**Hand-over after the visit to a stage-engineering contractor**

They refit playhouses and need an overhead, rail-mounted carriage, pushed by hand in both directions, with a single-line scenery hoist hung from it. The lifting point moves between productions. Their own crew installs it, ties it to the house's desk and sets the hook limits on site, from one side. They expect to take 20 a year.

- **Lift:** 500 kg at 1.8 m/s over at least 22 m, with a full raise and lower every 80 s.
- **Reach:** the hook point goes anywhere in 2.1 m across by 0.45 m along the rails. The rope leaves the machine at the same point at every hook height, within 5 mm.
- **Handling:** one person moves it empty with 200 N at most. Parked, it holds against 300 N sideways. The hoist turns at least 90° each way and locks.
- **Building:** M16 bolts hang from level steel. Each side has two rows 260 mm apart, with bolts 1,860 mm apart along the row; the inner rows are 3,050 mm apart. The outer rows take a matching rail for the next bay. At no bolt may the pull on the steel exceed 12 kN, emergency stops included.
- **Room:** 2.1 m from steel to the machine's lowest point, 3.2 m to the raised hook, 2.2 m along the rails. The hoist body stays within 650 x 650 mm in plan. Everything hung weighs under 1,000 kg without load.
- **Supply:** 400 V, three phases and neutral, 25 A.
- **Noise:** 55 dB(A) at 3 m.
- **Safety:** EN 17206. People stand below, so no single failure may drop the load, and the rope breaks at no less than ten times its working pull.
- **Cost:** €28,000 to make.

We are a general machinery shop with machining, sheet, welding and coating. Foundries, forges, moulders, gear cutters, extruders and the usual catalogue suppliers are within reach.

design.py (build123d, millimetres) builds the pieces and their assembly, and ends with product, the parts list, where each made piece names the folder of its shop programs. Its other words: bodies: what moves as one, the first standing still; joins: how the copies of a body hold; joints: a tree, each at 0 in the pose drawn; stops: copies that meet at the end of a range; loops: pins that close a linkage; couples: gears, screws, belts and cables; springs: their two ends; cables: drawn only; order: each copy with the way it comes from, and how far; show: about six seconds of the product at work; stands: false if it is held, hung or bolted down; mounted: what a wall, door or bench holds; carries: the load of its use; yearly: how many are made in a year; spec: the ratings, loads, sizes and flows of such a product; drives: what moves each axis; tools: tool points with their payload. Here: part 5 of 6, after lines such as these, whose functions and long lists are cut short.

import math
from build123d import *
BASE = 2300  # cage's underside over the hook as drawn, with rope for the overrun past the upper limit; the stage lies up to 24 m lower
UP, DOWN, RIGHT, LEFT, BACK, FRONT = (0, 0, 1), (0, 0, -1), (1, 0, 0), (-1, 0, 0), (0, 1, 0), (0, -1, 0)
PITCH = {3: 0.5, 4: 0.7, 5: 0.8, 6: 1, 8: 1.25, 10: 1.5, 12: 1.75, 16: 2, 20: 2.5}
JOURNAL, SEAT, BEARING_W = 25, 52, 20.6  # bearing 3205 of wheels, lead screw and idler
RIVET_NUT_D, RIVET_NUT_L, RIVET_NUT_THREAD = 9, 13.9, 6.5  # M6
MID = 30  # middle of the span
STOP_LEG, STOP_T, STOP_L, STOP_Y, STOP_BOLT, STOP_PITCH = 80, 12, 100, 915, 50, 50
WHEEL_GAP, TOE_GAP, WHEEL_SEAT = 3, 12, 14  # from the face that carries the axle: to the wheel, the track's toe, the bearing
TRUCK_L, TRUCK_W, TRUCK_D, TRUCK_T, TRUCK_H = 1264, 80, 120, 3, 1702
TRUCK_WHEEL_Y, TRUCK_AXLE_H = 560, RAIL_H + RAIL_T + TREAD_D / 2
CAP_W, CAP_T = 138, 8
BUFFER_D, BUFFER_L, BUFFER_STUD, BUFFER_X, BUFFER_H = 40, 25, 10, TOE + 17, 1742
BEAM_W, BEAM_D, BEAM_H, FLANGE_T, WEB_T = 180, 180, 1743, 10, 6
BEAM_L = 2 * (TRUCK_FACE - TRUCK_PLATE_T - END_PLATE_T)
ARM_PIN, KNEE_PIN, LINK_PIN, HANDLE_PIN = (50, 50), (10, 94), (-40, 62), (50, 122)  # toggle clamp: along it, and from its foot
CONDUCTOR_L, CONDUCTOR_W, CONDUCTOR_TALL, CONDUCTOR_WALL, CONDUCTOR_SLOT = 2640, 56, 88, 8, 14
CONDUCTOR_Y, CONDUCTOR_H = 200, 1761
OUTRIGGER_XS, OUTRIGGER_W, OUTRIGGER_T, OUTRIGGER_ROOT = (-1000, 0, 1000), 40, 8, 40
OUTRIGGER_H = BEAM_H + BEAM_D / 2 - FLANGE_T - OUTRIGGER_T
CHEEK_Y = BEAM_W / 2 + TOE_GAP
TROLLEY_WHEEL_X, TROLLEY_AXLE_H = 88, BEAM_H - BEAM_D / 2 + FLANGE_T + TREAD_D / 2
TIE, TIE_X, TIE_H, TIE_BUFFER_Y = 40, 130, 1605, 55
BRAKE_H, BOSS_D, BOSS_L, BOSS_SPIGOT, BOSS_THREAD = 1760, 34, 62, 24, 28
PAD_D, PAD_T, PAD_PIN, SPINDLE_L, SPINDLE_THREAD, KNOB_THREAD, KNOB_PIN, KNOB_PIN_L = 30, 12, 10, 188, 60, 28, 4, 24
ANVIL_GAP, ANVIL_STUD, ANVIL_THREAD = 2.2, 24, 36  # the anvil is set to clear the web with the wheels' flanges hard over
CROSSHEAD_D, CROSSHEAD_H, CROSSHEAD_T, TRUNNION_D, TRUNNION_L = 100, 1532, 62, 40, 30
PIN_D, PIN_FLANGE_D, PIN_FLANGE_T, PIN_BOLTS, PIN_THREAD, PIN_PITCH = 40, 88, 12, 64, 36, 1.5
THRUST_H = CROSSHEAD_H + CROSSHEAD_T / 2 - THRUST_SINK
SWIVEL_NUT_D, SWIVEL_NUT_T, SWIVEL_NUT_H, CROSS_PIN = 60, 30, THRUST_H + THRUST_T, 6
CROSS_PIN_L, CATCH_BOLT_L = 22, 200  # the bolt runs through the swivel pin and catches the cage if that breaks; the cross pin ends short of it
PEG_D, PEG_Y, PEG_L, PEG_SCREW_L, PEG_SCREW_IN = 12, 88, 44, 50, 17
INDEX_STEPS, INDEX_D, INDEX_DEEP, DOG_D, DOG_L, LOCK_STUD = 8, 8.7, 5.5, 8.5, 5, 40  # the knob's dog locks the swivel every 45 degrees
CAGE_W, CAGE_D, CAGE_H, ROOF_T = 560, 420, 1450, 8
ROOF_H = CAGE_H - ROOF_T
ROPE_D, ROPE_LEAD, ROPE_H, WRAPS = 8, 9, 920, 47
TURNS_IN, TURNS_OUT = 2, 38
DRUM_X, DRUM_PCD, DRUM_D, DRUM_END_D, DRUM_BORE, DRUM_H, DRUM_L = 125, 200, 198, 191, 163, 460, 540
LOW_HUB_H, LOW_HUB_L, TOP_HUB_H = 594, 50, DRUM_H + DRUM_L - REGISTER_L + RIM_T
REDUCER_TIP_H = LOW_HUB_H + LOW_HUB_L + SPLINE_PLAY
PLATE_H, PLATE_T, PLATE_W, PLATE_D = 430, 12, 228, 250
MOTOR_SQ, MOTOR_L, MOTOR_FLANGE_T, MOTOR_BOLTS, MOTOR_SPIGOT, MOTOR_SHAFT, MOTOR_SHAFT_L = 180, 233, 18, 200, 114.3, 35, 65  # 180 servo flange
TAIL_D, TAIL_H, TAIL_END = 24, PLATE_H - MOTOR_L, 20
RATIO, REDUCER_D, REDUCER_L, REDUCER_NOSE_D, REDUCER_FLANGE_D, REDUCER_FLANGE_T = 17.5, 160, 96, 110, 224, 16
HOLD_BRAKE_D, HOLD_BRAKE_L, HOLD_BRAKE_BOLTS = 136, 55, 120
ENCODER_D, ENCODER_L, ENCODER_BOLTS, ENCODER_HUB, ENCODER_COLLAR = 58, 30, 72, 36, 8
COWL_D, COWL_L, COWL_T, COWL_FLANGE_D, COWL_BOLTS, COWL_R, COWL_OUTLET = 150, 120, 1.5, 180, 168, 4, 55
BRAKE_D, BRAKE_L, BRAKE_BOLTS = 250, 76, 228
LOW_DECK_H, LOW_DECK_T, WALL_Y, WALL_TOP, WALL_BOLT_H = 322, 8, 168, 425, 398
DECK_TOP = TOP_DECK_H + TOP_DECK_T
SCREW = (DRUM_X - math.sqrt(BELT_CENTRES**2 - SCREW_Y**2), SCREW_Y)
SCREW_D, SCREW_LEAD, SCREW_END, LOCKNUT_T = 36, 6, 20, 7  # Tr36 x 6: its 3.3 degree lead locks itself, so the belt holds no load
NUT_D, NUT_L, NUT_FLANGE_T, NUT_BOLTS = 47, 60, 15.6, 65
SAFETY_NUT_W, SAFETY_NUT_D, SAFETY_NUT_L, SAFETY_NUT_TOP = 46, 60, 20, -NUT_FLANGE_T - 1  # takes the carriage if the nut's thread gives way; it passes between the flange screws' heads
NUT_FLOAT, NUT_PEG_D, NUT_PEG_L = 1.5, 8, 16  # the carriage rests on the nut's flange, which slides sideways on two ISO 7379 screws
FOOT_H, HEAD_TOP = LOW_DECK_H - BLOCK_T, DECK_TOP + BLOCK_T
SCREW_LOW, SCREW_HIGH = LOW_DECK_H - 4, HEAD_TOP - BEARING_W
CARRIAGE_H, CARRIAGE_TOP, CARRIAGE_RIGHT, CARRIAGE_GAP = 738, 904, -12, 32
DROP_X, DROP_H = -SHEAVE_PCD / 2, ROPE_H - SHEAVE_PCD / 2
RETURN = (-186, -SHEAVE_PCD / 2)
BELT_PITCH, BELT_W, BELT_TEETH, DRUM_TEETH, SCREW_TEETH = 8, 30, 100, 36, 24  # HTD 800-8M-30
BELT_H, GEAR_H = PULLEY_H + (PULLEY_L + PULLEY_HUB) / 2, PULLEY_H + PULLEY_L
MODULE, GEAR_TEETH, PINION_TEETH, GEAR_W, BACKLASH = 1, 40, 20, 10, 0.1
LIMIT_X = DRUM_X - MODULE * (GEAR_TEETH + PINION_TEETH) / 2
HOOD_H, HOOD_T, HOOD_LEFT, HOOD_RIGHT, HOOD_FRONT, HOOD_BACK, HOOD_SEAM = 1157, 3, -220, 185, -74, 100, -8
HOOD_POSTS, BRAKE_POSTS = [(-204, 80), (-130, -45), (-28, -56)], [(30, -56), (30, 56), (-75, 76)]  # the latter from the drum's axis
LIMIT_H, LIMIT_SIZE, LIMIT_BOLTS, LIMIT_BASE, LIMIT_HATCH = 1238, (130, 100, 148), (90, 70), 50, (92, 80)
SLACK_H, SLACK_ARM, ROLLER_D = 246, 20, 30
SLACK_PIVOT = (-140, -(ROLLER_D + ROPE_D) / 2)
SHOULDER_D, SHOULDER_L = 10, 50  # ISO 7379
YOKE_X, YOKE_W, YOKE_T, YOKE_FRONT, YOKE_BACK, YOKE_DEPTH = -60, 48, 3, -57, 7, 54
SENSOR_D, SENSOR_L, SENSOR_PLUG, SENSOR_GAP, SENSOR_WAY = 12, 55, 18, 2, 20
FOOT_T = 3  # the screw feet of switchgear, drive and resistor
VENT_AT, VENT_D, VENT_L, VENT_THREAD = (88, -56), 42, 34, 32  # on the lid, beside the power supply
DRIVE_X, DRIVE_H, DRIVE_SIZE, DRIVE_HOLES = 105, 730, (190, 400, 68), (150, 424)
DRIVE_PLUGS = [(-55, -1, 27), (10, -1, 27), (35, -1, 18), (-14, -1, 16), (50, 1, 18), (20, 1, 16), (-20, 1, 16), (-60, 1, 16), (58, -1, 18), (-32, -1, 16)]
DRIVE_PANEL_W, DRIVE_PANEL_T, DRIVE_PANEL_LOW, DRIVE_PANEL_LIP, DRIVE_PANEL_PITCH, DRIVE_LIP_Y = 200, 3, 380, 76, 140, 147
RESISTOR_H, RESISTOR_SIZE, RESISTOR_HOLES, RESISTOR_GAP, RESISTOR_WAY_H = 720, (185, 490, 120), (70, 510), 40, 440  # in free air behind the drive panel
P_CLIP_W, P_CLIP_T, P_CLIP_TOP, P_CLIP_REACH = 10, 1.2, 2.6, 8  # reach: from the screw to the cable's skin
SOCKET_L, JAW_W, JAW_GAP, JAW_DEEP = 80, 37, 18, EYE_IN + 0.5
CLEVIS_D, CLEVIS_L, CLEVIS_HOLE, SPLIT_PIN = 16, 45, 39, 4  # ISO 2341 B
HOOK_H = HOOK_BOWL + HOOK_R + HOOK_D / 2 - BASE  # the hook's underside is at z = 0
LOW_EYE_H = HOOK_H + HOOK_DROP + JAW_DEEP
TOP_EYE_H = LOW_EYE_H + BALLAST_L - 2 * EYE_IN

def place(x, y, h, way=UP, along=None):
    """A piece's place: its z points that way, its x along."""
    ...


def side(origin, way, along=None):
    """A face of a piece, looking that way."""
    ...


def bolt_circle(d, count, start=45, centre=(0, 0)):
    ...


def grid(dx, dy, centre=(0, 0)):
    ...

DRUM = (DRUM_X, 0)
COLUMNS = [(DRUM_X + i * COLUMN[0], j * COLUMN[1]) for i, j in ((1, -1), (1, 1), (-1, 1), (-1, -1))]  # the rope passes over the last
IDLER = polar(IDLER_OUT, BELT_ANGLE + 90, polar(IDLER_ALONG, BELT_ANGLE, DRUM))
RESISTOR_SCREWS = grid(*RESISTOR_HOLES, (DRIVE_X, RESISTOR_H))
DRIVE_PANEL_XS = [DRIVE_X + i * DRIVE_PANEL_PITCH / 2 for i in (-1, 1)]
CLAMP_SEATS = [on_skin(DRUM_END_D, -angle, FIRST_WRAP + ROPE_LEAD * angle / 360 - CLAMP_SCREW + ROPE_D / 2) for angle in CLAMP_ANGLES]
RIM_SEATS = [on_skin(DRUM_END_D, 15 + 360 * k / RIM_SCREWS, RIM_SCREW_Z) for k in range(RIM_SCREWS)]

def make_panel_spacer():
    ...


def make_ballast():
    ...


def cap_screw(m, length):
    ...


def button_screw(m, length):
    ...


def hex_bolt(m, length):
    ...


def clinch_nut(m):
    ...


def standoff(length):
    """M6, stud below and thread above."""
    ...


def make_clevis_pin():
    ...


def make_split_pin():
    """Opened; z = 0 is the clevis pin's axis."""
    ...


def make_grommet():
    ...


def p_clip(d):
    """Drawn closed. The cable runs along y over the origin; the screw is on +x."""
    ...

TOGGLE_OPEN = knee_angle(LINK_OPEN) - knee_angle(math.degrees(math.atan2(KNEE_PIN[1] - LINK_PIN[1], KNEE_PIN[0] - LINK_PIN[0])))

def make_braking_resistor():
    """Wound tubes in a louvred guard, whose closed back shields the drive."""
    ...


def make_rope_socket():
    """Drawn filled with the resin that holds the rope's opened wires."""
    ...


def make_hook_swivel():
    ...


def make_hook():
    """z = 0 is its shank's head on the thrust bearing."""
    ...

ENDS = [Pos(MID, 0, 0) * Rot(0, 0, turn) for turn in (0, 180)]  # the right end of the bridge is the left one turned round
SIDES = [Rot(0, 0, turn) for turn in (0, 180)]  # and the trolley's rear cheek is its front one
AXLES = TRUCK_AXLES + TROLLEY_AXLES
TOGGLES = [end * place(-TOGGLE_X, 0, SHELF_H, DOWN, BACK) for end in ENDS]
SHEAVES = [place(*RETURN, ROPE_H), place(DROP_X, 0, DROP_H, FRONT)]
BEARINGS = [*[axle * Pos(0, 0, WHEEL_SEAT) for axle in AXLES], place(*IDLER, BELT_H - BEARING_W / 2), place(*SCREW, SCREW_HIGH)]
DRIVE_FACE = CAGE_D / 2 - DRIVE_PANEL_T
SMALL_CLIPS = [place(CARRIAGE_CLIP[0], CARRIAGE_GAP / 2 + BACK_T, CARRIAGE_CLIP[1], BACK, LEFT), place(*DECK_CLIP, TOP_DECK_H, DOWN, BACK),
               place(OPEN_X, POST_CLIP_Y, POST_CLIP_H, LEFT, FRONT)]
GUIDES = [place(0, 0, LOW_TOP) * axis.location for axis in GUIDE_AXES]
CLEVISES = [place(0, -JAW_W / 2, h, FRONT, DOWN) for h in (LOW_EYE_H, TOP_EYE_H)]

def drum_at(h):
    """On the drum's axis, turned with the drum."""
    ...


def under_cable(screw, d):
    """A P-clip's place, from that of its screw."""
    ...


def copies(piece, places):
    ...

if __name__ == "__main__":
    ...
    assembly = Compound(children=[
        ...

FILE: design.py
        *copies(make_panel_spacer(), [place(x, WALL_Y, WALL_BOLT_H, BACK) for x in DRIVE_PANEL_XS]),  # Panel spacer
        *copies(hex_bolt(8, 50), [place(x, CAGE_D / 2, WALL_BOLT_H, BACK) for x in DRIVE_PANEL_XS]),  # Spacer bolt
        *copies(hex_bolt(8, 16), [place(x, DRIVE_LIP_Y, DECK_TOP + DRIVE_PANEL_T) for x in DRIVE_PANEL_XS]),  # Lip bolt
        *copies(clinch_nut(6), [place(x, DRIVE_FACE, h, FRONT) for x, h in RESISTOR_SCREWS]),  # Resistor nut
        *copies(standoff(RESISTOR_GAP), [place(x, CAGE_D / 2, h, BACK) for x, h in RESISTOR_SCREWS]),  # Short standoff
        place(DRIVE_X, CAGE_D / 2 + RESISTOR_GAP, RESISTOR_H, BACK, LEFT) * make_braking_resistor(),  # Braking resistor-1
        place(DRIVE_X + DRIVE_PLUGS[8][0], CAGE_D / 2, RESISTOR_WAY_H, BACK) * make_grommet(),  # Grommet-2
        *copies(cap_screw(6, 10), [place(x, CAGE_D / 2 + RESISTOR_GAP + FOOT_T, h, BACK) for x, h in RESISTOR_SCREWS]),  # Resistor screw
        *copies(p_clip(6), [under_cable(screw, 6) for screw in SMALL_CLIPS]),  # Small P-clip
        *copies(button_screw(4, 8), [screw * Pos(0, 0, P_CLIP_TOP) for screw in SMALL_CLIPS]),  # P-clip screw
        # Hook block
        place(0, 0, TOP_EYE_H + JAW_DEEP) * make_rope_socket(),  # Rope socket-1
        place(0, 0, (LOW_EYE_H + TOP_EYE_H) / 2) * make_ballast(),  # Ballast-1
        place(0, 0, LOW_EYE_H - JAW_DEEP) * make_hook_swivel(),  # Hook swivel-1
        place(0, 0, HOOK_H) * make_hook(),  # Hook-1
        *copies(make_clevis_pin(), CLEVISES),  # Clevis pin
        *copies(make_split_pin(), [pin * Location(side((0, 0, -CLEVIS_HOLE), BACK)) for pin in CLEVISES]),  # Split pin
    ])


# The product


def made(name, material, finish):
    return {name: {"folder": name.lower().replace(" ", "_"), "material": material, "finish": finish, "threads": PLANNED_THREADS.get(name, [])}}


def bought(name, material, finish, grams, *threads, **more):
    return {"bought": name, "material": material, "finish": finish, "grams": grams, "threads": list(threads), **more}


def thread(male, d, z0, z1, at=(0, 0), pitch=None):
    return {"male": male, "d": d, "pitch": pitch or PITCH[d], "from": [*at, z0], "to": [*at, z1]}


def some(name, first, last=None):
    """Copies first to last; 1 to first if there is no last."""
    return [f"{name}-{k}" for k in (range(first, last + 1) if last else range(1, first + 1))]


def point(x, y, h):
    return [x, y, BASE + h]


def spot(at, *local):
    return list((at * Pos(*local)).position)


def way(at, local=UP):
    return [round(v, 6) for v in (at * Pos(*local)).position - at.position]


def put(names, source=UP, travel=120, **more):
    return {"put": [names] if isinstance(names, str) else names, "from": source, "travel": travel, **more}


def round_corner(names, *moves):
    return {"put": [names] if isinstance(names, str) else names, "path": [[v * far for v in source] for source, far in moves]}


def group(name, first, *steps):
    return {"group": name, "steps": [{"put": [first] if isinstance(first, str) else first}, *steps]}


def hinge(name, on, at, axis, moves=None, **more):
    return {"name": name, "type": "hinge", "on": on, "moves": moves or name, "at": at, "axis": axis, **more}


def rings(k):
    return [f"Bearing inner ring-{k}", f"Bearing outer ring-{k}"]


def with_bearing(name, copy, k):
    """A wheel or roller with its bearing pressed in and clipped."""
    return group(name, copy, put(rings(k), way(BEARINGS[k - 1]), 50), put(f"Bore circlip-{k}", way(BEARINGS[k - 1]), 30))


def sheave_steps(name, k):
    face, back = way(SHEAVES[k - 1]), way(SHEAVES[k - 1], DOWN)
    return group(name, f"Sheave-{k}", put([f"Sheave inner ring-{k}", f"Sheave outer ring-{k}"], face, 50), put(f"Snap ring-{2 * k - 1}", face, 30), put(f"Snap ring-{2 * k}", back, 30))


def wheel_steps(k):
    return [with_bearing(f"wheel {k}", f"Track wheel-{k}", k), put(f"@wheel {k}", way(AXLES[k - 1]), 60), put(f"Shaft circlip-{k}", way(AXLES[k - 1]), 30)]


def truck_steps(k):
    inward, (a, b) = way(ENDS[k - 1], RIGHT), (2 * k - 1, 2 * k)
    ends = [way(ENDS[k - 1], FRONT), way(ENDS[k - 1], BACK)]
    return [
        group(f"truck {k}", f"Truck tube-{k}", put(f"Truck plate-{k}", inward), put(f"Clamp shelf-{k}", DOWN), put(some("Truck axle", a, b), way(AXLES[a])),
              *[put(f"Truck cap-{n}", end) for n, end in zip((a, b), ends)], *wheel_steps(a), *wheel_steps(b), *[put(f"Buffer-{n}", end) for n, end in zip((a, b), ends)]),
        put(f"@truck {k}", way(AXLES[a]), 200), *[round_corner(some("Truck bolt", 2 * n - 1, 2 * n), (inward, 60), (end, 200)) for n, end in zip((a, b), ends)]]


def cheek_steps(k, *brake):
    inward, outward, (a, b) = way(SIDES[k - 1], BACK), way(SIDES[k - 1], FRONT), (2 * k - 1, 2 * k)
    return [
        group(f"cheek {k}", f"Trolley cheek-{k}", put(f"Brake boss-{k}", inward), put(some("Trolley axle", a, b), inward), put(some("Axle washer", a, b), outward),
              put(some("Axle nut", a, b), outward), *wheel_steps(4 + a), *wheel_steps(4 + b), *brake),
        put(f"@cheek {k}", outward, 300)]


def lined(panel_copy, lining_copy, outward):
    return [group(f"lined {panel_copy}", panel_copy, put(lining_copy, [-v for v in outward])), put(f"@lined {panel_copy}", outward)]


S235, S355, C45, CRMO, DC01 = "mild steel S235", "structural steel S355", "steel C45", "alloy steel 42CrMo4", "steel DC01"
ALUMINIUM, BRASS, ACETAL = "aluminium 6061-T6", "brass C360", "acetal (POM)"
GREY, DARK, BLACK, PALE, ZINC, BRIGHT = "#5e5e5a paint", "#262624 paint", "black paint", "#a4a4a0 paint", "zinc steel", "bright steel"
MOTOR = "brushless servo motor 400 V 11 kW, 3000 rpm, 35 N m, 22 A, duty S3 40%, 180 flange, two shaft ends"
REDUCER = "planetary reducer 17.5:1, size 160, 800 N m, 1280 peak, taper roller output bearings 15 kN, crowned spline 8 x 46 x 54, sealed for upright use"
MOTOR_BRAKE = "spring-applied brake 45 N m, 24 V 45 W, with free-wheel diode, bore 24, 136 x 55"
SAFETY_BRAKE = "spring-applied twin-disc safety brake 800 N m, 24 V 110 W, with release and wear switches, bore 45, 250 x 76"
ENCODER = "incremental hollow-shaft encoder 58, bore 24, 5 V, 2048 lines"
LIMIT = "geared cam limit switch 100:1, four cams, six contacts, front hatch, with absolute encoder, 24 V"
LEAD_SCREW = "trapezoidal lead screw Tr36 x 6 with flanged bronze nut and safety nut, left hand, self-locking, thread 721 long"
SHEAVE_BEARING = "full-complement sheave bearing NNF 5005-2LS, 25 x 47 x 30, 45 kN, static 65 kN"
YOKE_ROLLER, OLDHAM = "yoke track roller NATR 8-PP, 8 x 24 x 15, 4 kN", "Oldham coupling 25 x 28 with clamp hubs, bores 10"
CONDUCTOR = "enclosed conductor rail with collector and sprung tow strap, 10 poles 400 V 40 A, 2640 long, end feed"
PROXIMITY = "inductive proximity sensor M12x1, 24 V, PNP, normally open, flush, 4 mm on all metals"
TOGGLE = "horizontal toggle clamp 5 kN with a rubber-soled steel foot on its spindle"
BEARING, THRUST = "double-row ball bearing 3205-2RS, 25 x 52 x 20.6", "thrust ball bearing 51208, 40 x 68 x 19"
DRUM_BEARING, SWIVEL_HOOK = "ball bearing 6010-2RS, 50 x 80 x 16", "swivel hook 1 t with latch, thrust bearing and 18 jaw"

PLANNED_THREADS = {
    "Brake boss": [thread(False, 16, BOSS_L, BOSS_L - BOSS_THREAD)], "Brake anvil": [thread(True, 16, -ANVIL_STUD, ANVIL_THREAD - ANVIL_STUD)],
    "Brake spindle": [thread(True, 16, 0, SPINDLE_THREAD), thread(True, 16, SPINDLE_L, SPINDLE_L - KNOB_THREAD - 6)],
    "Swivel nut": [thread(False, PIN_THREAD, 0, SWIVEL_NUT_T, pitch=PIN_PITCH)],
    "Swivel pin": [thread(True, PIN_THREAD, SWIVEL_NUT_H - ROOF_H + 3.2, SWIVEL_NUT_H - ROOF_H + SWIVEL_NUT_T + 3, pitch=PIN_PITCH)],
}
MADE = [
    (S355, GREY, ["Running channel", "Outer channel"]),
    (S355, DARK, ["Beam flange", "Beam web", "Beam end plate", "Outrigger", "Upper deck", "Lower deck"]),
    (S355, GREY, ["Rail stop", "Truck plate", "Truck tube", "Truck cap", "Truck axle", "Clamp shelf"]),
    (S355, "#3a3a38 paint", ["Trolley cheek", "Brake boss", "Tie bar"]),
    (S235, BLACK, ["Front left post", "Front right post", "Rear left post", "Rear right post", "Post sleeve", "Cross rail", "Side rail", "Roof beam", "Roof", "Neck"]),
    (S355, BLACK, ["Deck lug", "Stop peg", "Drive plate", "Ballast"]),
    (DC01, GREY, ["Front cover", "Rear cover", "Bottom panel", "Middle panel", "Top panel"]),
    (DC01, BLACK, ["Shroud", "Slack yoke", "Drive panel"]),
    (DC01, DARK, ["Hood", "Gear hood", "Belt tray"]),
    (DC01, PALE, ["Control box", "Box lid"]),
    (S235, PALE, ["Limit bracket"]),
    (DC01, ZINC, ["Return guard", "Drop guard", "Wall shim", "Pulse wheel"]),
    (DC01, "#404042 paint", ["Pin cover"]),
    (S235, ZINC, ["Pedestal spacer", "Pivot sleeve", "Panel spacer", "Bearing retainer"]),
    (S355, ZINC, ["Column", "End washer", "Rope clamp"]),
    (S355, "blackened steel", ["Drum tube", "Lower hub"]),
    (C45, "blackened steel", ["Track wheel", "Upper hub", "Bearing housing", "Sheave", "Limit gear", "Limit pinion", "Flywheel"]),
    (C45, ZINC, ["Trunnion cap", "Brake spindle", "Swivel nut", "Carriage stay", "Idler post", "Idler roller"]),
    (CRMO, "blackened steel", ["Trolley axle", "Crosshead", "Swivel pin", "Drum shaft", "Return axle"]),
    ("hardened shaft steel", "#3c3c3c steel", ["Guide rod"]),
    (ALUMINIUM, "#2c2c2a anodised aluminium", ["Head block", "Foot block", "Fairlead"]),
    (ALUMINIUM, "#404042 anodised aluminium", ["Carriage back", "Carriage front"]),
    (ALUMINIUM, "anodised aluminium", ["Slack arm"]),
    ("aluminium 1050-H14", "#8e1226 paint", ["Motor cowl"]),
    (BRASS, "brass", ["Brake pad", "Brake anvil"]),
    ("phosphor bronze", BLACK, ["Pinion housing"]),
    (ACETAL, "black plastic", ["Keeper roller"]),
    (ACETAL, "white plastic", ["Slack roller"]),
    ("foam", "#8c8c8e foam", ["Short lining", "Long lining"]),
    ("spring steel", "spring steel", ["Slack spring"]),
    ("FR4", "green", ["Interface board"]),
]
# Screws in tapped holes of the winch, the swivel and the trolley go in with medium threadlocker
STANDARD = {
    "ISO4762 M3x8": ["Board screw"], "ISO4026 M4x6": ["Set screw"], "ISO4026 M12x50": ["Peg screw"], "ISO4762 M4x8": ["Encoder screw", "Switchgear screw"],
    "ISO2338 8x60": ["Guide pin"], "ISO4035 M16": ["Anvil nut"], "ISO7089 M6": ["Pinion washer"], "ISO4762 M5x16": ["Retainer screw", "Limit screw"],
    "ISO4762 M6x10": ["Drive screw", "Resistor screw", "Tow screw"], "ISO4762 M6x16": ["Inlet screw", "Load pin screw", "Pinion screw"], "ISO4762 M6x20": ["Bush screw"], "ISO4762 M6x25": ["Clip screw"],
    "ISO4762 M6x35": ["Truck clip screw"], "ISO4762 M6x45": ["Fairlead screw"], "ISO4762 M6x70": ["Motor brake screw"],
    "ISO4762 M8x16": ["Toggle screw"], "ISO4762 M8x25": ["Foot screw"], "ISO4762 M8x35": ["Pin screw"],
    "ISO4762 M8x45": ["Head screw"], "ISO4762 M8x100": ["Idler screw"], "ISO4762 M10x70": ["Safety brake screw"], "ISO4762 M10x130": ["Stay screw"],
    "ISO4762 M12x35": ["Trunnion screw"], "ISO4762 M12x45": ["Motor screw"], "ISO4762 M12x140": ["Pedestal screw"],
    "ISO7380 M4x6": ["Lid screw", "Panel screw"], "ISO7380 M4x8": ["P-clip screw", "Pin cover screw"], "ISO7040 M5": ["Earth nut"], "ISO7380 M5x12": ["Earth screw", "Cover screw", "Shroud screw", "Cowl screw", "Guard screw", "Yoke screw"],
    "ISO7380 M6x12": ["Hood screw"], "ISO4017 M6x12": ["Bracket screw"], "ISO7380 M10x25": ["Rim screw"],
    "ISO10642 M8x25": ["Clamp screw", "Housing screw"], "ISO10642 M12x35": ["Tie screw", "Column screw"],
    "ISO4017 M6x20": ["Box screw"], "ISO4032 M6": ["Box nut"], "ISO4017 M8x16": ["Guard bolt", "Lip bolt", "Conductor bolt"], "ISO4017 M8x50": ["Spacer bolt"], "ISO4017 M10x20": ["Pinch bolt"], "ISO4017 M10x65": ["Wall bolt"],
    "ISO4017 M12x25": ["Truck bolt"], "ISO4017 M12x35": ["Anti-lift bolt"], "ISO4017 M12x40": ["Stop bolt", "Hanger bolt"], "ISO4017 M16x35": ["End bolt"],
    "ISO7040 M12": ["Stop nut", "Hanger nut", "Pedestal nut", "Catch nut"], "ISO7040 M20": ["Axle nut"], "ISO7089 M20": ["Axle washer"], "ISO4032 M12": ["Jam nut", "Peg nut"], "ISO7040 M10": ["Wall nut"],
    "CLINCH M4": ["Box clinch nut"], "CLINCH M6": ["Cover nut", "Hood nut", "Drive nut", "Resistor nut"], "STUD M5x12": ["Spring stud", "Earth stud"], "STANDOFF M3x10": ["Board standoff"],
    "BEARING 6205": ["Floating bearing inner ring", "Floating bearing outer ring"],
}
REDUCER_TIP = REDUCER_TIP_H - PLATE_H - PLATE_T
UNITS = {
    "Motor stator": bought(MOTOR, "aluminium and electrical steel", "#3c3c3c paint", 27000, *[thread(False, 5, -MOTOR_L, 14 - MOTOR_L, at) for at in bolt_circle(COWL_BOLTS, 4, 0)],
                           *[thread(False, 6, -MOTOR_L, 16 - MOTOR_L, at) for at in bolt_circle(HOLD_BRAKE_BOLTS, 3, 30)]),
    "Motor rotor": bought(MOTOR, "steel", BRIGHT, 11000),
    "Reducer housing": bought(REDUCER, "steel", BLACK, 16000, *[thread(False, 12, 0, REDUCER_FLANGE_T, at) for at in bolt_circle(MOTOR_BOLTS, 4)]),
    "Reducer input": bought(REDUCER, "steel", BRIGHT, 1100),
    "Reducer output": bought(REDUCER, "steel", BRIGHT, 4400, thread(False, 16, REDUCER_TIP, REDUCER_TIP - 36)),
    "Motor brake body": bought(MOTOR_BRAKE, "steel", ZINC, 4200, *[thread(False, 4, HOLD_BRAKE_L, HOLD_BRAKE_L - 10, at) for at in bolt_circle(ENCODER_BOLTS, 2, 0)]),
    "Motor brake disc": bought(MOTOR_BRAKE, "steel", "black", 450),
    "Encoder body": bought(ENCODER, "aluminium", "aluminium", 220),
    "Encoder hub": bought(ENCODER, "stainless steel", BRIGHT, 140, {**thread(False, 4, 0, 0), "from": [ENCODER_HUB / 2, 0, ENCODER_L + ENCODER_COLLAR / 2], "to": [TAIL_D / 2, 0, ENCODER_L + ENCODER_COLLAR / 2]}),
    "Safety brake body": bought(SAFETY_BRAKE, "steel", DARK, 20000, *[thread(False, 6, BRAKE_L, BRAKE_L - 12, at) for at in BRAKE_POSTS]),
    "Safety brake discs": bought(SAFETY_BRAKE, "steel", "black", 3200),
    "Limit switch": bought(LIMIT, "PA6-GF30", "#90908c plastic", 1500, *[thread(False, 5, 0, 14, at) for at in grid(*LIMIT_BOLTS)]),
    "Limit shaft": bought(LIMIT, "stainless steel", BRIGHT, 90),
    "Coupling hub": bought(OLDHAM, "aluminium", "black", 12),
    "Coupling disc": bought(OLDHAM, ACETAL, "black plastic", 4),
    "Lead screw": bought(LEAD_SCREW, C45, "blackened steel", 5250, thread(True, SCREW_D, 0, SCREW_HIGH - SCREW_LOW, pitch=SCREW_LEAD),
                         thread(True, JOURNAL, HEAD_TOP - SCREW_LOW - 2, HEAD_TOP - SCREW_LOW + 12, pitch=1.5)),
    "Lead nut": bought(LEAD_SCREW, "bronze", "bronze", 1210, thread(False, SCREW_D, -NUT_FLANGE_T, NUT_L - NUT_FLANGE_T, pitch=SCREW_LEAD),
                       thread(False, SCREW_D, SAFETY_NUT_TOP - SAFETY_NUT_L, SAFETY_NUT_TOP, pitch=SCREW_LEAD)),
    "Locknut": bought("self-locking slotted locknut KM5, M25x1.5", "steel", BRIGHT, 25, thread(False, JOURNAL, 0, LOCKNUT_T, pitch=1.5)),
    "Linear bush": bought("flanged linear plain bearing 35 x 52 x 70, self-aligning by 1 degree, PTFE liner with 0.2 play, 24 kN", "aluminium with PTFE liner", "aluminium", 265),
    "Long linear bush": bought("centre-flanged linear plain bearing 35 x 52 x 135, self-aligning by 1 degree, PTFE liner with 0.2 play, 24 kN", "aluminium with PTFE liner", "aluminium", 470),
    "Sheave inner ring": bought(SHEAVE_BEARING, "bearing steel", BRIGHT, 70),
    "Sheave outer ring": bought(SHEAVE_BEARING, "bearing steel", BRIGHT, 170),
    "Snap ring": bought("snap ring WRE 47 x 1.5, groove 45.2 x 1.8", "spring steel", "blackened steel", 3.9, flexible=True),
    "Sheave shim": bought("shim ring 25 x 35 x 1, steel, DIN 988", "steel strip, cold rolled", "steel", 3.7),
    "Guide inner ring": bought(YOKE_ROLLER, "bearing steel", BRIGHT, 12),
    "Guide roller": bought(YOKE_ROLLER, "bearing steel", BRIGHT, 29),
    "Bearing inner ring": bought(BEARING, "bearing steel", BRIGHT, 55),
    "Bearing outer ring": bought(BEARING, "bearing steel", BRIGHT, 125),
    "Drum bearing inner ring": bought(DRUM_BEARING, "bearing steel", BRIGHT, 85),
    "Drum bearing outer ring": bought(DRUM_BEARING, "bearing steel", BRIGHT, 175),
    "Thrust bearing lower ring": bought(THRUST, "bearing steel", BRIGHT, 104),
    "Thrust bearing balls": bought(THRUST, "bearing steel", BRIGHT, 70),
    "Thrust bearing upper ring": bought(THRUST, "bearing steel", BRIGHT, 106),
    "Swivel bush": bought("wrapped composite bush 40 x 44 x 20", "steel strip with bronze and PTFE lining", "tin-plated steel", 40),
    "Bore circlip": bought("bore circlip DIN 472 52 x 2, groove 55 x 2.15", "spring steel", "blackened steel", 8.8, flexible=True),
    "Shaft circlip": bought("shaft circlip DIN 471 25 x 1.2, groove 23.9 x 1.3", "spring steel", "blackened steel", 1.8, flexible=True),
    "Pulley circlip": bought("shaft circlip DIN 471 20 x 1.2, groove 19 x 1.3", "spring steel", "blackened steel", 1.3, flexible=True),
    "Flywheel circlip": bought("shaft circlip DIN 471 20 x 1.2, groove 19 x 1.3", "spring steel", "blackened steel", 1.3, flexible=True),
    "Keeper circlip": bought("shaft circlip DIN 471 40 x 1.75, groove 37.5 x 1.85", "spring steel", "blackened steel", 6, flexible=True),
    "Drum circlip": bought("shaft circlip DIN 471 50 x 2, groove 47 x 2.15", "spring steel", "blackened steel", 10, flexible=True),
    "Hub key": bought("parallel key DIN6885 A 14 x 9 x 80", C45, BRIGHT, 76),
    "Brake key": bought("parallel key DIN6885 A 14 x 9 x 63", C45, BRIGHT, 59),
    "Motor key": bought("parallel key DIN6885 A 10 x 8 x 50", C45, BRIGHT, 30),
    "Pulley key": bought("parallel key DIN6885 A 8 x 7 x 40", C45, BRIGHT, 17),
    "Tail key": bought("parallel key DIN6885 A 8 x 7 x 25", C45, BRIGHT, 10),
    "Screw key": bought("parallel key DIN6885 A 6 x 6 x 40", C45, BRIGHT, 11),
    "Flywheel key": bought("parallel key DIN6885 A 6 x 6 x 14", C45, BRIGHT, 3.6),
    "Drum pulley": bought("timing pulley HTD 8M, 36 teeth, 30 mm belt, bore 25, keyway", "steel", "blackened steel", 1750),
    "Screw pulley": bought("timing pulley HTD 8M, 24 teeth, 30 mm belt, bore 20, keyway", "steel", "blackened steel", 780),
    "Belt": bought(f"timing belt round-tooth 8 mm, 30 wide, endless, 800 long, {BELT_TEETH} teeth", "rubber", "black rubber", 115, flexible=True),
    "Load pin": bought("load pin 25 x 150, 20 kN, two channels, 24 V, 4 to 20 mA", "stainless steel 420", "stainless steel", 680),
    **{name: bought(PROXIMITY, "brass", "nickel", 30, thread(True, SENSOR_D, 0, SENSOR_L, pitch=1)) for name in ("Slack sensor", "Screw sensor")},
    "Sensor nut": bought("hex lock nut M12x1, 15 across flats, 2.5 high", "brass", "nickel", 2, thread(False, 12, 0, 2.5, pitch=1)),
    "Shoulder screw": bought("shoulder screw ISO7379 10 x 50, M8", "steel 12.9", "black steel", 45, thread(True, 8, -SHOULDER_L, -SHOULDER_L - 13)),
    "Flange screw": bought("shoulder screw ISO7379 8 x 16, M6", "steel 12.9", "black steel", 14, thread(True, 6, -NUT_PEG_L, -NUT_PEG_L - 11)),
    "Knob pin": bought("slotted spring pin ISO 8752 4 x 24, heavy duty, 11.24 kN", "spring steel", "oiled spring steel", 1.411),
    "Block dowel": bought("slotted spring pin ISO 8752 6 x 30, heavy duty, 26.04 kN", "spring steel", "oiled spring steel", 3.945),
    "Clevis pin": bought("clevis pin ISO2341 B 16 x 45, 4 mm cross hole, zinc-plated", "free-cutting steel", ZINC, 87),
    "Split pin": bought("opened split pin ISO1234 4 x 25, in 16 mm pin, zinc-plated steel", "mild steel", ZINC, 2.9, set=True),
    "Cross pin": bought("slotted spring pin ISO 8752 6 x 22, heavy duty, 26.04 kN", "spring steel", "oiled spring steel", 2.9),
    "Catch bolt": bought("hexagon bolt M12 x 200, class 8.8, thread 36 long", "steel", ZINC, 194, thread(True, 12, 36 - CATCH_BOLT_L, -CATCH_BOLT_L)),
    "Rivet nut": bought("blind rivet nut M6, reduced head, sheet 0.5-3, steel", ZINC, ZINC, 3.4, thread(False, 6, RIVET_NUT_THREAD - RIVET_NUT_L, -RIVET_NUT_L)),
    "Short standoff": bought("hexagon standoff M6 x 40, male and female", "steel", ZINC, 26, thread(True, 6, 0, -8), thread(False, 6, 40, 26)),
    "Long standoff": bought("hexagon standoff M6 x 50, male and female", "steel", ZINC, 33, thread(True, 6, 0, -8), thread(False, 6, 50, 36)),
    "Hood standoff": bought("hexagon standoff M6 x 55, male and female", "steel", ZINC, 36, thread(True, 6, 0, -8), thread(False, 6, 55, 41)),
    "Buffer": bought("rubber stop buffer 40 x 25 with steel stud M8", "rubber", "#77777a rubber", 55, thread(True, 8, 0, -BUFFER_STUD)),
    "Toggle base": bought(TOGGLE, "steel", "#55554d steel", 950),
    "Toggle arm": bought(TOGGLE, "steel", "#5a5a5a steel", 1050),
    "Toggle pad": bought(TOGGLE, "rubber", "black rubber", 7),
    "Toggle link": bought(TOGGLE, "steel", "#5a5a5a steel", 200),
    "Toggle handle": bought(TOGGLE, "steel", "#606064 steel", 700),
    "Brake knob": bought("star knob 80, M16 threaded bush, DIN 6336", "PA6-GF30", "#555555 plastic", 157, thread(False, 16, 0, KNOB_THREAD)),
    "Swivel knob": bought("star knob 50, DIN 6336, on a hardened steel dog-point stud M12 x 45", "steel", "black plastic", 75, thread(True, 12, 0, -LOCK_STUD)),
    "Rope wraps": bought("steel wire rope 8 mm, rotation-resistant, 52 kN", "steel wire rope", "#4a4c4c steel", 8300),
    "Rope socket": bought("open socket for 8 mm rope, with 18 jaw and resin to pour it, EN 13411-4", "cast steel", ZINC, 600),
    "Hook swivel": bought(SWIVEL_HOOK, CRMO, BLACK, 600),
    "Hook": bought(SWIVEL_HOOK, CRMO, BLACK, 650),
    "Inlet": bought("industrial connector inlet, 5 poles 400 V 32 A and 12 signal contacts, keyed", "aluminium", GREY, 600),
    "Conductor rail": bought(CONDUCTOR, "PVC and copper", "#3a3a3a plastic", 7400, *[thread(False, 8, OUTRIGGER_H - CONDUCTOR_H, CONDUCTOR_TALL / 2, (x, 0)) for x in OUTRIGGER_XS]),
    "Collector": bought(CONDUCTOR, "PA6-GF30", "black plastic", 1200),
    "Cable clip": bought("twin cable clamp 14 and 9, M6", "PA6", "black plastic", 15),
    "Small P-clip": bought("nylon P-clip 6 mm, 10 wide, M4, black", "PA6", "black plastic", 0.65, flexible=True),
    "Breaker": bought("motor circuit breaker with rotary isolator, 3 poles 400 V 25 A", "PA6-GF30 V0", "#333333 plastic", 350),
    "Contactor": bought("contactor 3 poles 400 V 30 A AC-1, coil 24 V with varistor, mirror contact", "PA6-GF30 V0", "grey plastic", 480),
    "Power supply": bought("enclosed power supply 230 V to 24 V 10 A, 240 W, with input fuse", "aluminium", "aluminium", 750),
    "Servo drive": bought("enclosed servo drive 400 V 11 kW, 24 A, 48 A peak, with mains filter, two-channel safe torque off, safety controller and brake chopper", "aluminium", BLACK, 7000),
    "Braking resistor": bought("wirewound braking resistor in a louvred steel guard, 33 ohm, 2 kW, 9 kW for 14 s in 70 s, with thermal switch", "steel and ceramic", ZINC, 5600),
    "Stop button": bought("emergency stop button 22 mm, 40 mm head, twist release, 2 NC", "PA6", "red plastic", 56, thread(True, 22, 0, -14, pitch=1.5)),
    "Button nut": bought("fixing ring M22x1.5, 29 across, 6 high", "PA6", "grey plastic", 2, thread(False, 22, 0, 6, pitch=1.5)),
    "Earth terminal": bought("crimped earth lug M5, 4 mm2", "copper", "tin", 1.5),
    "Large gland": bought("cable gland M25x1.5 for 14 mm cable", "PA6", "grey plastic", 18, thread(True, 25, 0, -8, pitch=1.5)),
    "Small gland": bought("cable gland M16x1.5 for 6 mm cable", "PA6", "grey plastic", 8, thread(True, 16, 0, -8, pitch=1.5)),
    "Large gland nut": bought("hex lock nut M25x1.5, 30 across flats, 3.5 high", "brass", "nickel", 8, thread(False, 25, 0, 3.5, pitch=1.5)),
    "Small gland nut": bought("hex lock nut M16x1.5, 19 across flats, 2.8 high", "brass", "nickel", 3, thread(False, 16, 0, 2.8, pitch=1.5)),
    "Grommet": bought("rubber grommet for a 25 mm hole, 25 x 19, 3 mm panel", "rubber", "black rubber", 3),
    "Truck plug": bought("domed rubber plug 40 x 24 for a 25 mm hole, 3 mm panel", "rubber", "#77777a rubber", 26),
    "Vent plug": bought("enclosure vent M32x1.5 with filter, IP54", "PA6", "#a4a4a0 plastic", 30, thread(True, VENT_THREAD, 0, -9, pitch=1.5)),
    "Vent nut": bought("hex lock nut M32x1.5, 36 across flats, 4 high", "brass", "nickel", 11, thread(False, VENT_THREAD, 0, 4, pitch=1.5)),
    "Duct grommet": bought("rubber grommet strip for 12 mm plate, 118 long", "rubber", "black rubber", 6),
}

POSTS = ["Front left post-1", "Rear left post-1", "Front right post-1", "Rear right post-1"]
BODIES = {
    "runway": [*some("Running channel", 2), *some("Outer channel", 2), *some("Rail stop", 4), *some("Stop bolt", 8), *some("Stop nut", 8), "Inlet-1", *some("Inlet screw", 2)],
    "bridge": [*some("Beam flange", 2), "Beam web-1", *some("Beam end plate", 2), *some("Truck plate", 2), *some("Truck bolt", 8), *some("Truck tube", 2), *some("Truck cap", 4), *some("Truck plug", 2),
               *some("Truck axle", 4), *some("Buffer", 4), *some("Clamp shelf", 2), *some("Toggle base", 2), *some("Toggle screw", 8), "Cable clip-1",
               *some("Outrigger", 3), "Conductor rail-1", *some("Conductor bolt", 3),
               "Rivet nut-1", "Truck clip screw-1", *some("Bearing inner ring", 4), *some("Shaft circlip", 4)],
    "trolley": [*some("Trolley cheek", 2), *some("Brake boss", 2), *some("Trolley axle", 4), *some("Axle washer", 4), *some("Axle nut", 4), "Front cover-1", "Rear cover-1",
                *some("Cover screw", 4), *some("Tie bar", 2), *some("Tie screw", 4), *some("Buffer", 5, 8), "Brake anvil-1", "Crosshead-1", *some("Trunnion cap", 2),
                *some("Trunnion screw", 2), *some("Swivel bush", 2), "Thrust bearing lower ring-1", "Peg screw-1", "Peg nut-1", "Anvil nut-1", "Collector-1", *some("Tow screw", 2),
                *some("Cover nut", 2), *some("Anti-lift bolt", 2), *some("Jam nut", 2), *some("Bearing inner ring", 5, 8), *some("Shaft circlip", 5, 8)],
    "cage": [*POSTS, *some("Post sleeve", 2), *some("Cross rail", 4), *some("Side rail", 8), *some("Roof beam", 2), *some("Deck lug", 4), "Roof-1", "Neck-1", "Swivel pin-1", *some("Pin screw", 4),
             "Swivel nut-1", "Cross pin-1", "Catch bolt-1", "Catch nut-1", "Thrust bearing upper ring-1", "Stop peg-1", *some("Bottom panel", 2), *some("Middle panel", 2), *some("Top panel", 2),
             *some("Short lining", 4), "Long lining-1", *some("Panel screw", 28), "Upper deck-1", *some("Hanger bolt", 4), *some("Hanger nut", 4), "Lower deck-1",
             *some("Wall shim", 2), *some("Wall bolt", 2), "Drive plate-1", *some("Pedestal spacer", 4), *some("Pedestal screw", 4), "Pedestal nut-1", *some("Column", 3),
             *some("Column screw", 3), *some("Keeper circlip", 3), "Shroud-1", *some("Shroud screw", 3), "Motor stator-1", *some("Motor screw", 4),
             "Reducer housing-1", "Motor brake body-1", *some("Motor brake screw", 3), "Encoder body-1", *some("Encoder screw", 2), "Motor cowl-1", *some("Cowl screw", 4),
             *some("Grommet", 2), "Drum bearing outer ring-1", "Bearing housing-1", *some("Housing screw", 4), "Safety brake body-1", *some("Safety brake screw", 6), "Head block-1",
             *some("Head screw", 4), *some("Block dowel", 4), "Foot block-1", *some("Foot screw", 4), *some("Guide rod", 2), *some("Pinch bolt", 4),
             "Floating bearing outer ring-1", "Bearing outer ring-10", "Bearing retainer-1", *some("Retainer screw", 3), "Belt-1", "Idler post-1", "Idler screw-1",
             "Fairlead-1", *some("Fairlead screw", 4), *some("Guide pin", 4), *some("Guide inner ring", 4), "Gear hood-1", *some("Pinion washer", 2), "Screw sensor-1",
             "Bearing inner ring-9", "Shaft circlip-9", "Pinion housing-1", *some("Pinion screw", 2), "Hood-1", *some("Hood nut", 4), "Belt tray-1", *some("Long standoff", 4), *some("Hood standoff", 6), *some("Short standoff", 7),
             *some("Hood screw", 6), "Limit bracket-1", *some("Bracket screw", 2), "Limit switch-1", *some("Limit screw", 4), "Pivot sleeve-1", "Shoulder screw-1", "Slack yoke-1",
             *some("Yoke screw", 2), "Spring stud-1", "Slack spring-1", "Slack sensor-1", *some("Sensor nut", 4), "Control box-1", "Box lid-1", "Vent plug-1", "Vent nut-1", *some("Lid screw", 4), *some("Box screw", 4), *some("Box nut", 4), "Breaker-1",
             "Contactor-1", "Power supply-1", *some("Switchgear screw", 6), *some("Earth terminal", 5), *some("Earth screw", 2), *some("Earth stud", 2), *some("Earth nut", 3), "Interface board-1", *some("Board standoff", 4),
             *some("Board screw", 4), *some("Large gland", 2), *some("Small gland", 5), *some("Large gland nut", 2), *some("Small gland nut", 5), "Cable clip-2", "Clip screw-1",
             *some("Wall nut", 2), "Duct grommet-1", *some("Box clinch nut", 10), *some("Drive nut", 4), "Braking resistor-1", *some("Resistor screw", 4),
             *some("Small P-clip", 2, 3), *some("P-clip screw", 2, 3), *some("Resistor nut", 4),
             "Stop button-1", "Button nut-1", "Drive panel-1", "Servo drive-1", *some("Drive screw", 4), *some("Panel spacer", 2), *some("Spacer bolt", 2), *some("Lip bolt", 2)],
    "drum": ["Drum tube-1", "Lower hub-1", "Upper hub-1", *some("Rim screw", 6), "Drum shaft-1", "Hub key-1", "Brake key-1", "Pulley key-1", *some("End washer", 2),
             *some("End bolt", 2), "Rope wraps-1", *some("Rope clamp", 3), *some("Clamp screw", 3), "Drum bearing inner ring-1", "Drum circlip-1", "Safety brake discs-1",
             "Reducer output-1", "Drum pulley-1", "Limit gear-1", "Shaft circlip-12"],
    "rotor": ["Motor rotor-1", "Motor key-1", "Reducer input-1", "Tail key-1", "Motor brake disc-1", "Encoder hub-1", "Set screw-1", "Flywheel-1", "Flywheel key-1", "Flywheel circlip-1"],
    "lead screw": ["Lead screw-1", "Floating bearing inner ring-1", "Shaft circlip-11", "Bearing inner ring-10", "Locknut-1", "Screw pulley-1", "Screw key-1", "Pulse wheel-1", "Pulley circlip-1"],
    "carriage": ["Carriage back-1", "Carriage front-1", *some("Carriage stay", 3), *some("Stay screw", 3), *some("Linear bush", 3), "Long linear bush-1", *some("Bush screw", 16), "Lead nut-1",
                 *some("Flange screw", 2), *some("Sheave shim", 3), "Load pin-1", *some("Load pin screw", 2), "Return axle-1", "Return guard-1", "Guard bolt-1", "Drop guard-1",
                 *some("Guard screw", 2), *some("Sheave inner ring", 2), "Shaft circlip-10", "Pin cover-1", *some("Pin cover screw", 6), "Small P-clip-1", "P-clip screw-1"],
    "return sheave": ["Sheave-1", "Sheave outer ring-1", *some("Snap ring", 2)],
    "drop sheave": ["Sheave-2", "Sheave outer ring-2", *some("Snap ring", 3, 4)],
    "thrust balls": ["Thrust bearing balls-1"],
    "idler": ["Idler roller-1", "Bearing outer ring-9", "Bore circlip-9"],
    "limit shaft": ["Limit pinion-1", *some("Coupling hub", 2), "Coupling disc-1", "Limit shaft-1"],
    "slack arm": ["Slack arm-1", "Shoulder screw-2"],
    "slack roller": ["Slack roller-1"],
    "trolley brake": ["Brake spindle-1", "Brake pad-1", "Brake knob-1", "Knob pin-1"],
    "swivel lock": ["Swivel knob-1"],
    "hook block": ["Rope socket-1", "Ballast-1", "Hook swivel-1", *some("Clevis pin", 2), *some("Split pin", 2)],
    "hook": ["Hook-1"],
    **{f"wheel {k}": [f"Track wheel-{k}", f"Bearing outer ring-{k}", f"Bore circlip-{k}"] for k in range(1, 9)},
    **{f"guide roller {k}": [f"Guide roller-{k}"] for k in range(1, 5)},
    **{f"keeper {k}": [f"Keeper roller-{k}"] for k in (1, 2, 3)},
    **{f"toggle arm {k}": [f"Toggle arm-{k}", f"Toggle pad-{k}"] for k in (1, 2)},
    **{f"toggle {part} {k}": [f"Toggle {part}-{k}"] for part in ("link", "handle") for k in (1, 2)},
}

# Welds are MAG fillets. The cage's rails are welded all round: the seam fills the flare at the posts' round corners, covers the sawn edge, and is dressed flush
WELDS = [
    *[("Beam web-1", copy) for copy in some("Beam flange", 2)], *[(plate, copy) for plate in some("Beam end plate", 2) for copy in ("Beam web-1", *some("Beam flange", 2))],
    *[(f"Truck tube-{(k + 1) // 2}", f"Truck {part}-{k}") for k in range(1, 5) for part in ("cap", "axle")],
    *[(f"Truck plate-{k}", f"{part}-{k}") for k in (1, 2) for part in ("Truck tube", "Clamp shelf")], *[(f"Trolley cheek-{k}", f"Brake boss-{k}") for k in (1, 2)],
    *[(rail, copy) for k, rail in enumerate(some("Side rail", 8)) for copy in POSTS[k // 4 * 2:][:2]],
    *[(rail, copy) for k, rail in enumerate(some("Cross rail", 4)) for copy in POSTS[k // 2::2]],
    *[(beam, f"Cross rail-{k}") for beam in some("Roof beam", 2) for k in (2, 4)], *zip(some("Deck lug", 4), POSTS), *zip(some("Post sleeve", 2), POSTS[1::2]),
    *[("Roof-1", copy) for copy in ("Neck-1", "Stop peg-1", "Cross rail-2", "Cross rail-4", *some("Roof beam", 2), *POSTS)], ("Drum tube-1", "Lower hub-1"),
    *[("Beam flange-2", copy) for copy in some("Outrigger", 3)],
]

# Bearing seats, dowel pins and bushes have their nominal sizes, without the interference of k6, m6, M7 and the wrapped bush's oversize
PRESSED = [
    *zip(some("Bearing outer ring", 9), [*some("Track wheel", 8), "Idler roller-1"]), *zip(some("Bearing inner ring", 9), [*some("Truck axle", 4), *some("Trolley axle", 4), "Idler post-1"]),
    *zip(some("Sheave outer ring", 2), some("Sheave", 2)), ("Sheave inner ring-1", "Return axle-1"), *[(copy, "Fairlead-1") for copy in some("Guide pin", 4)],
    ("Bearing inner ring-10", "Lead screw-1"), ("Floating bearing inner ring-1", "Lead screw-1"), ("Drum bearing inner ring-1", "Drum shaft-1"),
    ("Drum bearing outer ring-1", "Bearing housing-1"), ("Floating bearing outer ring-1", "Foot block-1"),  # H7 push fits, free to float endwise
    *[(copy, "Crosshead-1") for copy in some("Swivel bush", 2)], ("Return axle-1", "Carriage front-1"), ("Brake pad-1", "Brake spindle-1"),
    *[(f"Trolley axle-{k}", f"Trolley cheek-{(k + 1) // 2}") for k in range(1, 5)],
    # Spring pins, 0.5 over their holes when free
    ("Knob pin-1", "Brake spindle-1"), ("Cross pin-1", "Swivel pin-1"),
    *zip(some("Block dowel", 4), ["Head block-1"] * 2 + ["Foot block-1"] * 2),
    # Self-clinching parts: the sheet flows into an undercut that is left off
    *[(copy, "Control box-1") for copy in some("Board standoff", 4) + some("Box clinch nut", 10)], *[(copy, "Rear cover-1") for copy in some("Cover nut", 2)], ("Spring stud-1", "Slack yoke-1"),
    *[(copy, "Gear hood-1") for copy in some("Hood nut", 4)], *[(copy, "Drive panel-1") for copy in some("Drive nut", 4) + some("Resistor nut", 4)],
    ("Earth stud-1", "Control box-1"), ("Earth stud-2", "Box lid-1"),
]
CLIPPED = [
    *zip(some("Bore circlip", 9), [*some("Track wheel", 8), "Idler roller-1"]), ("Pulley circlip-1", "Lead screw-1"), ("Drum circlip-1", "Drum shaft-1"), ("Flywheel circlip-1", "Motor rotor-1"),
    *[(f"Snap ring-{k}", f"Sheave outer ring-{(k + 1) // 2}") for k in range(1, 5)], *zip(some("Keeper circlip", 3), some("Column", 3)),
    *zip(some("Shaft circlip", 12), [*some("Truck axle", 4), *some("Trolley axle", 4), "Idler post-1", "Return axle-1", "Lead screw-1", "Drum shaft-1"]),
]
JOINS = [
    *[[a, b, "weld"] for a, b in WELDS], *[[a, b, "press"] for a, b in PRESSED], *[[a, b, "snap"] for a, b in CLIPPED],
    *[[a, b, "glue"] for a, b in zip([*some("Short lining", 4), "Long lining-1"], [*some("Bottom panel", 2), *some("Top panel", 2), "Middle panel-2"])],
    ["Coupling hub-1", "Limit pinion-1", "clamp"], ["Coupling hub-2", "Limit shaft-1", "clamp"], ["Rivet nut-1", "Truck tube-2", "crimp"],
    ["Rope wraps-1", "Drum tube-1", "linked"],
]

BRIDGE_TRAVEL = STOP_Y - TRUCK_L / 2 - CAP_T - BUFFER_L
TROLLEY_TRAVEL = BEAM_L / 2 - TIE_X - TIE / 2 - BUFFER_L
SWIVEL_RANGE = 180 - 2 * math.degrees(math.asin(PEG_D / 2 / PEG_Y))
HOOK_LEAD = math.pi * DRUM_PCD
BRAKE_OPEN = 360 * (CHEEK_Y - BOSS_L - WEB_T / 2 - PAD_T) / PITCH[16]
YOKE_CORNERS = [(YOKE_X + YOKE_W / 2 - SLACK_PIVOT[0], abs(y - SLACK_PIVOT[1])) for y in (YOKE_FRONT, YOKE_BACK)]
TAUT_SWING, SLACK_SWING = [math.degrees(math.atan2(y, x) - math.asin(SLACK_ARM / 2 / math.hypot(x, y))) for x, y in YOKE_CORNERS]
LOCK_OPEN = 360 * (DOG_L + 2) / PITCH[12]
TOGGLES_OPEN = {f"toggle handle {k}": TOGGLE_OPEN for k in (1, 2)}
JOINTS = [
    {"name": "bridge", "type": "slide", "on": "runway", "moves": "bridge", "at": point(MID, 0, TRUCK_AXLE_H), "axis": BACK, "range": [-BRIDGE_TRAVEL, BRIDGE_TRAVEL],
     "after": TOGGLES_OPEN, "holds_by": ["Toggle pad-1", "Running channel-1"]},
    {"name": "trolley", "type": "slide", "on": "bridge", "moves": "trolley", "at": point(0, 0, TROLLEY_AXLE_H), "axis": RIGHT, "range": [MID - TROLLEY_TRAVEL, MID + TROLLEY_TRAVEL],
     "after": {"trolley brake": 360}, "holds_by": ["Brake pad-1", "Beam web-1"]},
    hinge("swivel", "trolley", point(0, 0, CROSSHEAD_H), UP, "cage", range=[-SWIVEL_RANGE, SWIVEL_RANGE], after={"swivel lock": LOCK_OPEN}, holds_by=["Swivel knob-1", "Swivel pin-1"]),
    hinge("drum", "cage", point(*DRUM, LOW_HUB_H), DOWN, range=[-360 * TURNS_IN, 360 * TURNS_OUT]),
    hinge("rotor", "cage", point(*DRUM, PLATE_H), DOWN),
    hinge("lead screw", "cage", point(*SCREW, SCREW_HIGH), DOWN),
    {"name": "carriage", "type": "slide", "on": "cage", "moves": "carriage", "at": point(*SCREW, CARRIAGE_H), "axis": DOWN, "range": [-ROPE_LEAD * TURNS_IN, ROPE_LEAD * TURNS_OUT]},
    {"name": "lift", "type": "cord", "on": "carriage", "moves": "hook block", "at": point(0, 0, DROP_H), "axis": DOWN, "range": [-HOOK_LEAD * TURNS_IN, HOOK_LEAD * TURNS_OUT]},
    hinge("hook", "hook block", point(0, 0, HOOK_H), UP),
    hinge("return sheave", "carriage", point(*RETURN, ROPE_H), DOWN),
    hinge("drop sheave", "carriage", point(DROP_X, 0, DROP_H), BACK),
    hinge("thrust balls", "trolley", point(0, 0, THRUST_H), UP),
    hinge("idler", "cage", point(*IDLER, BELT_H), UP),
    hinge("limit shaft", "cage", point(LIMIT_X, 0, HOOD_H), DOWN),
    hinge("slack arm", "cage", point(*SLACK_PIVOT, SLACK_H), UP, range=[-TAUT_SWING, SLACK_SWING], holds_by="load"),
    hinge("slack roller", "slack arm", point(0, SLACK_PIVOT[1], SLACK_H), RIGHT),
    {"name": "trolley brake", "type": "screw", "on": "trolley", "moves": "trolley brake", "at": point(0, BOSS_L - CHEEK_Y, BRAKE_H), "axis": FRONT, "pitch": PITCH[16], "range": [0, BRAKE_OPEN]},
    {"name": "swivel lock", "type": "screw", "on": "trolley", "moves": "swivel lock", "at": point(CROSSHEAD_D / 2, 0, CROSSHEAD_H), "axis": RIGHT, "pitch": PITCH[12], "range": [0, 360 * ((CROSSHEAD_D - PIN_D) / 2 + DOG_L) / PITCH[12]], "comes_out": True},
    *[hinge(f"wheel {k + 1}", "bridge" if k < 4 else "trolley", spot(axle, 0, 0, WHEEL_SEAT + BEARING_W / 2), LEFT if k < 4 else BACK) for k, axle in enumerate(AXLES)],
    *[hinge(f"guide roller {k}", "cage", spot(guide, 0, 0, 0), way(guide)) for k, guide in enumerate(GUIDES, 1)],
    *[hinge(f"keeper {k + 1}", "cage", point(x, y, ROPE_H), UP) for k, (x, y) in enumerate(COLUMNS[:3])],
    *[joint for k, toggle in enumerate(TOGGLES, 1) for joint in (
        hinge(f"toggle arm {k}", "bridge", spot(toggle, ARM_PIN[0], 0, ARM_PIN[1]), way(toggle, FRONT)),
        hinge(f"toggle link {k}", "bridge", spot(toggle, LINK_PIN[0], 0, LINK_PIN[1]), way(toggle, FRONT)),
        hinge(f"toggle handle {k}", f"toggle arm {k}", spot(toggle, HANDLE_PIN[0], 0, HANDLE_PIN[1]), way(toggle, BACK), range=[0, TOGGLE_OPEN], holds_by="hand"))],  # shut, it stays on its stop past centre
]
COUPLES = [
    {"follows": "rotor", "drive": "drum", "ratio": RATIO, "between": ["Reducer input-1", "Reducer output-1"], "unit": True},
    {"follows": "lead screw", "drive": "drum", "ratio": DRUM_TEETH / SCREW_TEETH, "between": ["Screw pulley-1", "Drum pulley-1"], "belt": "Belt-1"},
    {"follows": "carriage", "drive": "lead screw", "ratio": SCREW_LEAD / 360, "between": ["Lead nut-1", "Lead screw-1"], "left": True, "unit": True},
    {"follows": "limit shaft", "drive": "drum", "ratio": -GEAR_TEETH / PINION_TEETH, "between": ["Limit pinion-1", "Limit gear-1"]},
    {"follows": "lift", "drive": "drum", "ratio": HOOK_LEAD / 360, "drum": "Drum tube-1"},
]

CARRIAGE_STEPS = group(
    "carriage", "Carriage back-1", put("Linear bush-1", DOWN), put(some("Bush screw", 4), DOWN), put("Linear bush-2"), put(some("Bush screw", 5, 8)),
    put("Load pin-1", BACK, 200), put(some("Load pin screw", 2), BACK), put("Sheave shim-3", FRONT), sheave_steps("drop sheave", 2), put("@drop sheave", FRONT),
    put("Sheave shim-2", FRONT), put(some("Carriage stay", 3), FRONT),
    group("front half", "Carriage front-1", put("Return axle-1"), put("Sheave shim-1"), put("Linear bush-3", DOWN), put(some("Bush screw", 9, 12), DOWN), put("Long linear bush-1"),
          put(some("Bush screw", 13, 16)), put("Pin cover-1", FRONT), put(some("Pin cover screw", 6), FRONT)),
    put("@front half", FRONT), put(some("Stay screw", 3), BACK, 160), put("Drop guard-1", RIGHT), put(some("Guard screw", 2), RIGHT), put("Small P-clip-1", BACK), put("P-clip screw-1", BACK),
    put(["Lead screw-1", "Lead nut-1"], DOWN, 450), put(some("Flange screw", 2), DOWN, 450),
    put(["Floating bearing inner ring-1", "Floating bearing outer ring-1"], DOWN), put("Shaft circlip-11", DOWN))
GEARMOTOR_STEPS = [
    put(["Reducer housing-1", "Reducer input-1", "Reducer output-1"]),
    group("motor", ["Motor stator-1", "Motor rotor-1"], put(["Motor key-1", "Tail key-1"], RIGHT)), put("@motor", DOWN), put(some("Motor screw", 4), DOWN, 300),
    put(["Motor brake body-1", "Motor brake disc-1"], DOWN), put(some("Motor brake screw", 3), DOWN), put(["Encoder body-1", "Encoder hub-1"], DOWN), put(some("Encoder screw", 2), DOWN), put("Set screw-1", RIGHT),
    put("Flywheel key-1", RIGHT), put("Flywheel-1", DOWN), put("Flywheel circlip-1", DOWN), put("Motor cowl-1", DOWN, 150), put(some("Cowl screw", 4), DOWN, 150), put("Grommet-1", BACK, 40)]
DRUM_STEPS = [
    group("drum", "Drum tube-1", put("Lower hub-1", DOWN, 280)), put("@drum", UP, 300), put("End washer-1", UP, 350), put("End bolt-1", UP, 350),
    # The 6010 goes into its housing on the press's table; a sleeve on its inner ring then presses both onto the bare shaft, which stands on the anvil
    group("drum top", "Drum shaft-1", group("top bearing", "Bearing housing-1", put(["Drum bearing inner ring-1", "Drum bearing outer ring-1"], DOWN, 50)),
          put("@top bearing", UP, 200), put("Drum circlip-1", UP, 200), round_corner("Brake key-1", (way(drum_at(0), RIGHT), 10), (UP, 200)),
          put(["Hub key-1", "Pulley key-1"], way(drum_at(0), RIGHT)), put("Upper hub-1", DOWN), put("End washer-2", DOWN), put("End bolt-2", DOWN)),
    put("@drum top", UP, 200), *[put(f"Rim screw-{k}", way(drum_at(0) * seat.location), 40) for k, seat in enumerate(RIM_SEATS, 1)],
    {"put": ["Rope wraps-1"], "in_place": "wound"},
    *[put(f"{name}-{k}", way(drum_at(0) * seat.location), 40) for k, seat in enumerate(CLAMP_SEATS, 1) for name in ("Rope clamp", "Clamp screw")]]
BOX_STEPS = [
    group("box", "Control box-1", put(some("Board standoff", 4), LEFT), put(some("Box clinch nut", 10), LEFT), put("Earth stud-1", LEFT), put(some("Long standoff", 4)), round_corner(some("Box nut", 4), (DOWN, 12), (RIGHT, 100)),
          put("Earth terminal-1", RIGHT), put("Earth terminal-2", LEFT), put("Earth screw-1", LEFT), put("Earth nut-1", RIGHT), put([*some("Large gland", 2), *some("Small gland", 5)], BACK),
          round_corner([*some("Large gland nut", 2), *some("Small gland nut", 5)], (FRONT, 12), (RIGHT, 100)), put("Stop button-1", DOWN), round_corner("Button nut-1", (UP, 48), (RIGHT, 100)),
          put("Interface board-1", RIGHT), put(some("Board screw", 4), RIGHT), put(["Breaker-1", "Contactor-1", "Power supply-1"], RIGHT), put(some("Switchgear screw", 6), RIGHT),
          put("Earth terminal-4", RIGHT), put("Earth nut-2", RIGHT),
          group("lid", "Box lid-1", put("Earth stud-2", RIGHT), put("Earth terminal-5", LEFT), put("Earth nut-3", LEFT), put("Vent plug-1", RIGHT), put("Vent nut-1", LEFT)),
          put("@lid", RIGHT), put(some("Lid screw", 4), RIGHT)),
    put("@box", LEFT, 150), put(some("Box screw", 4)), put("Earth terminal-3"), put("Earth screw-2")]
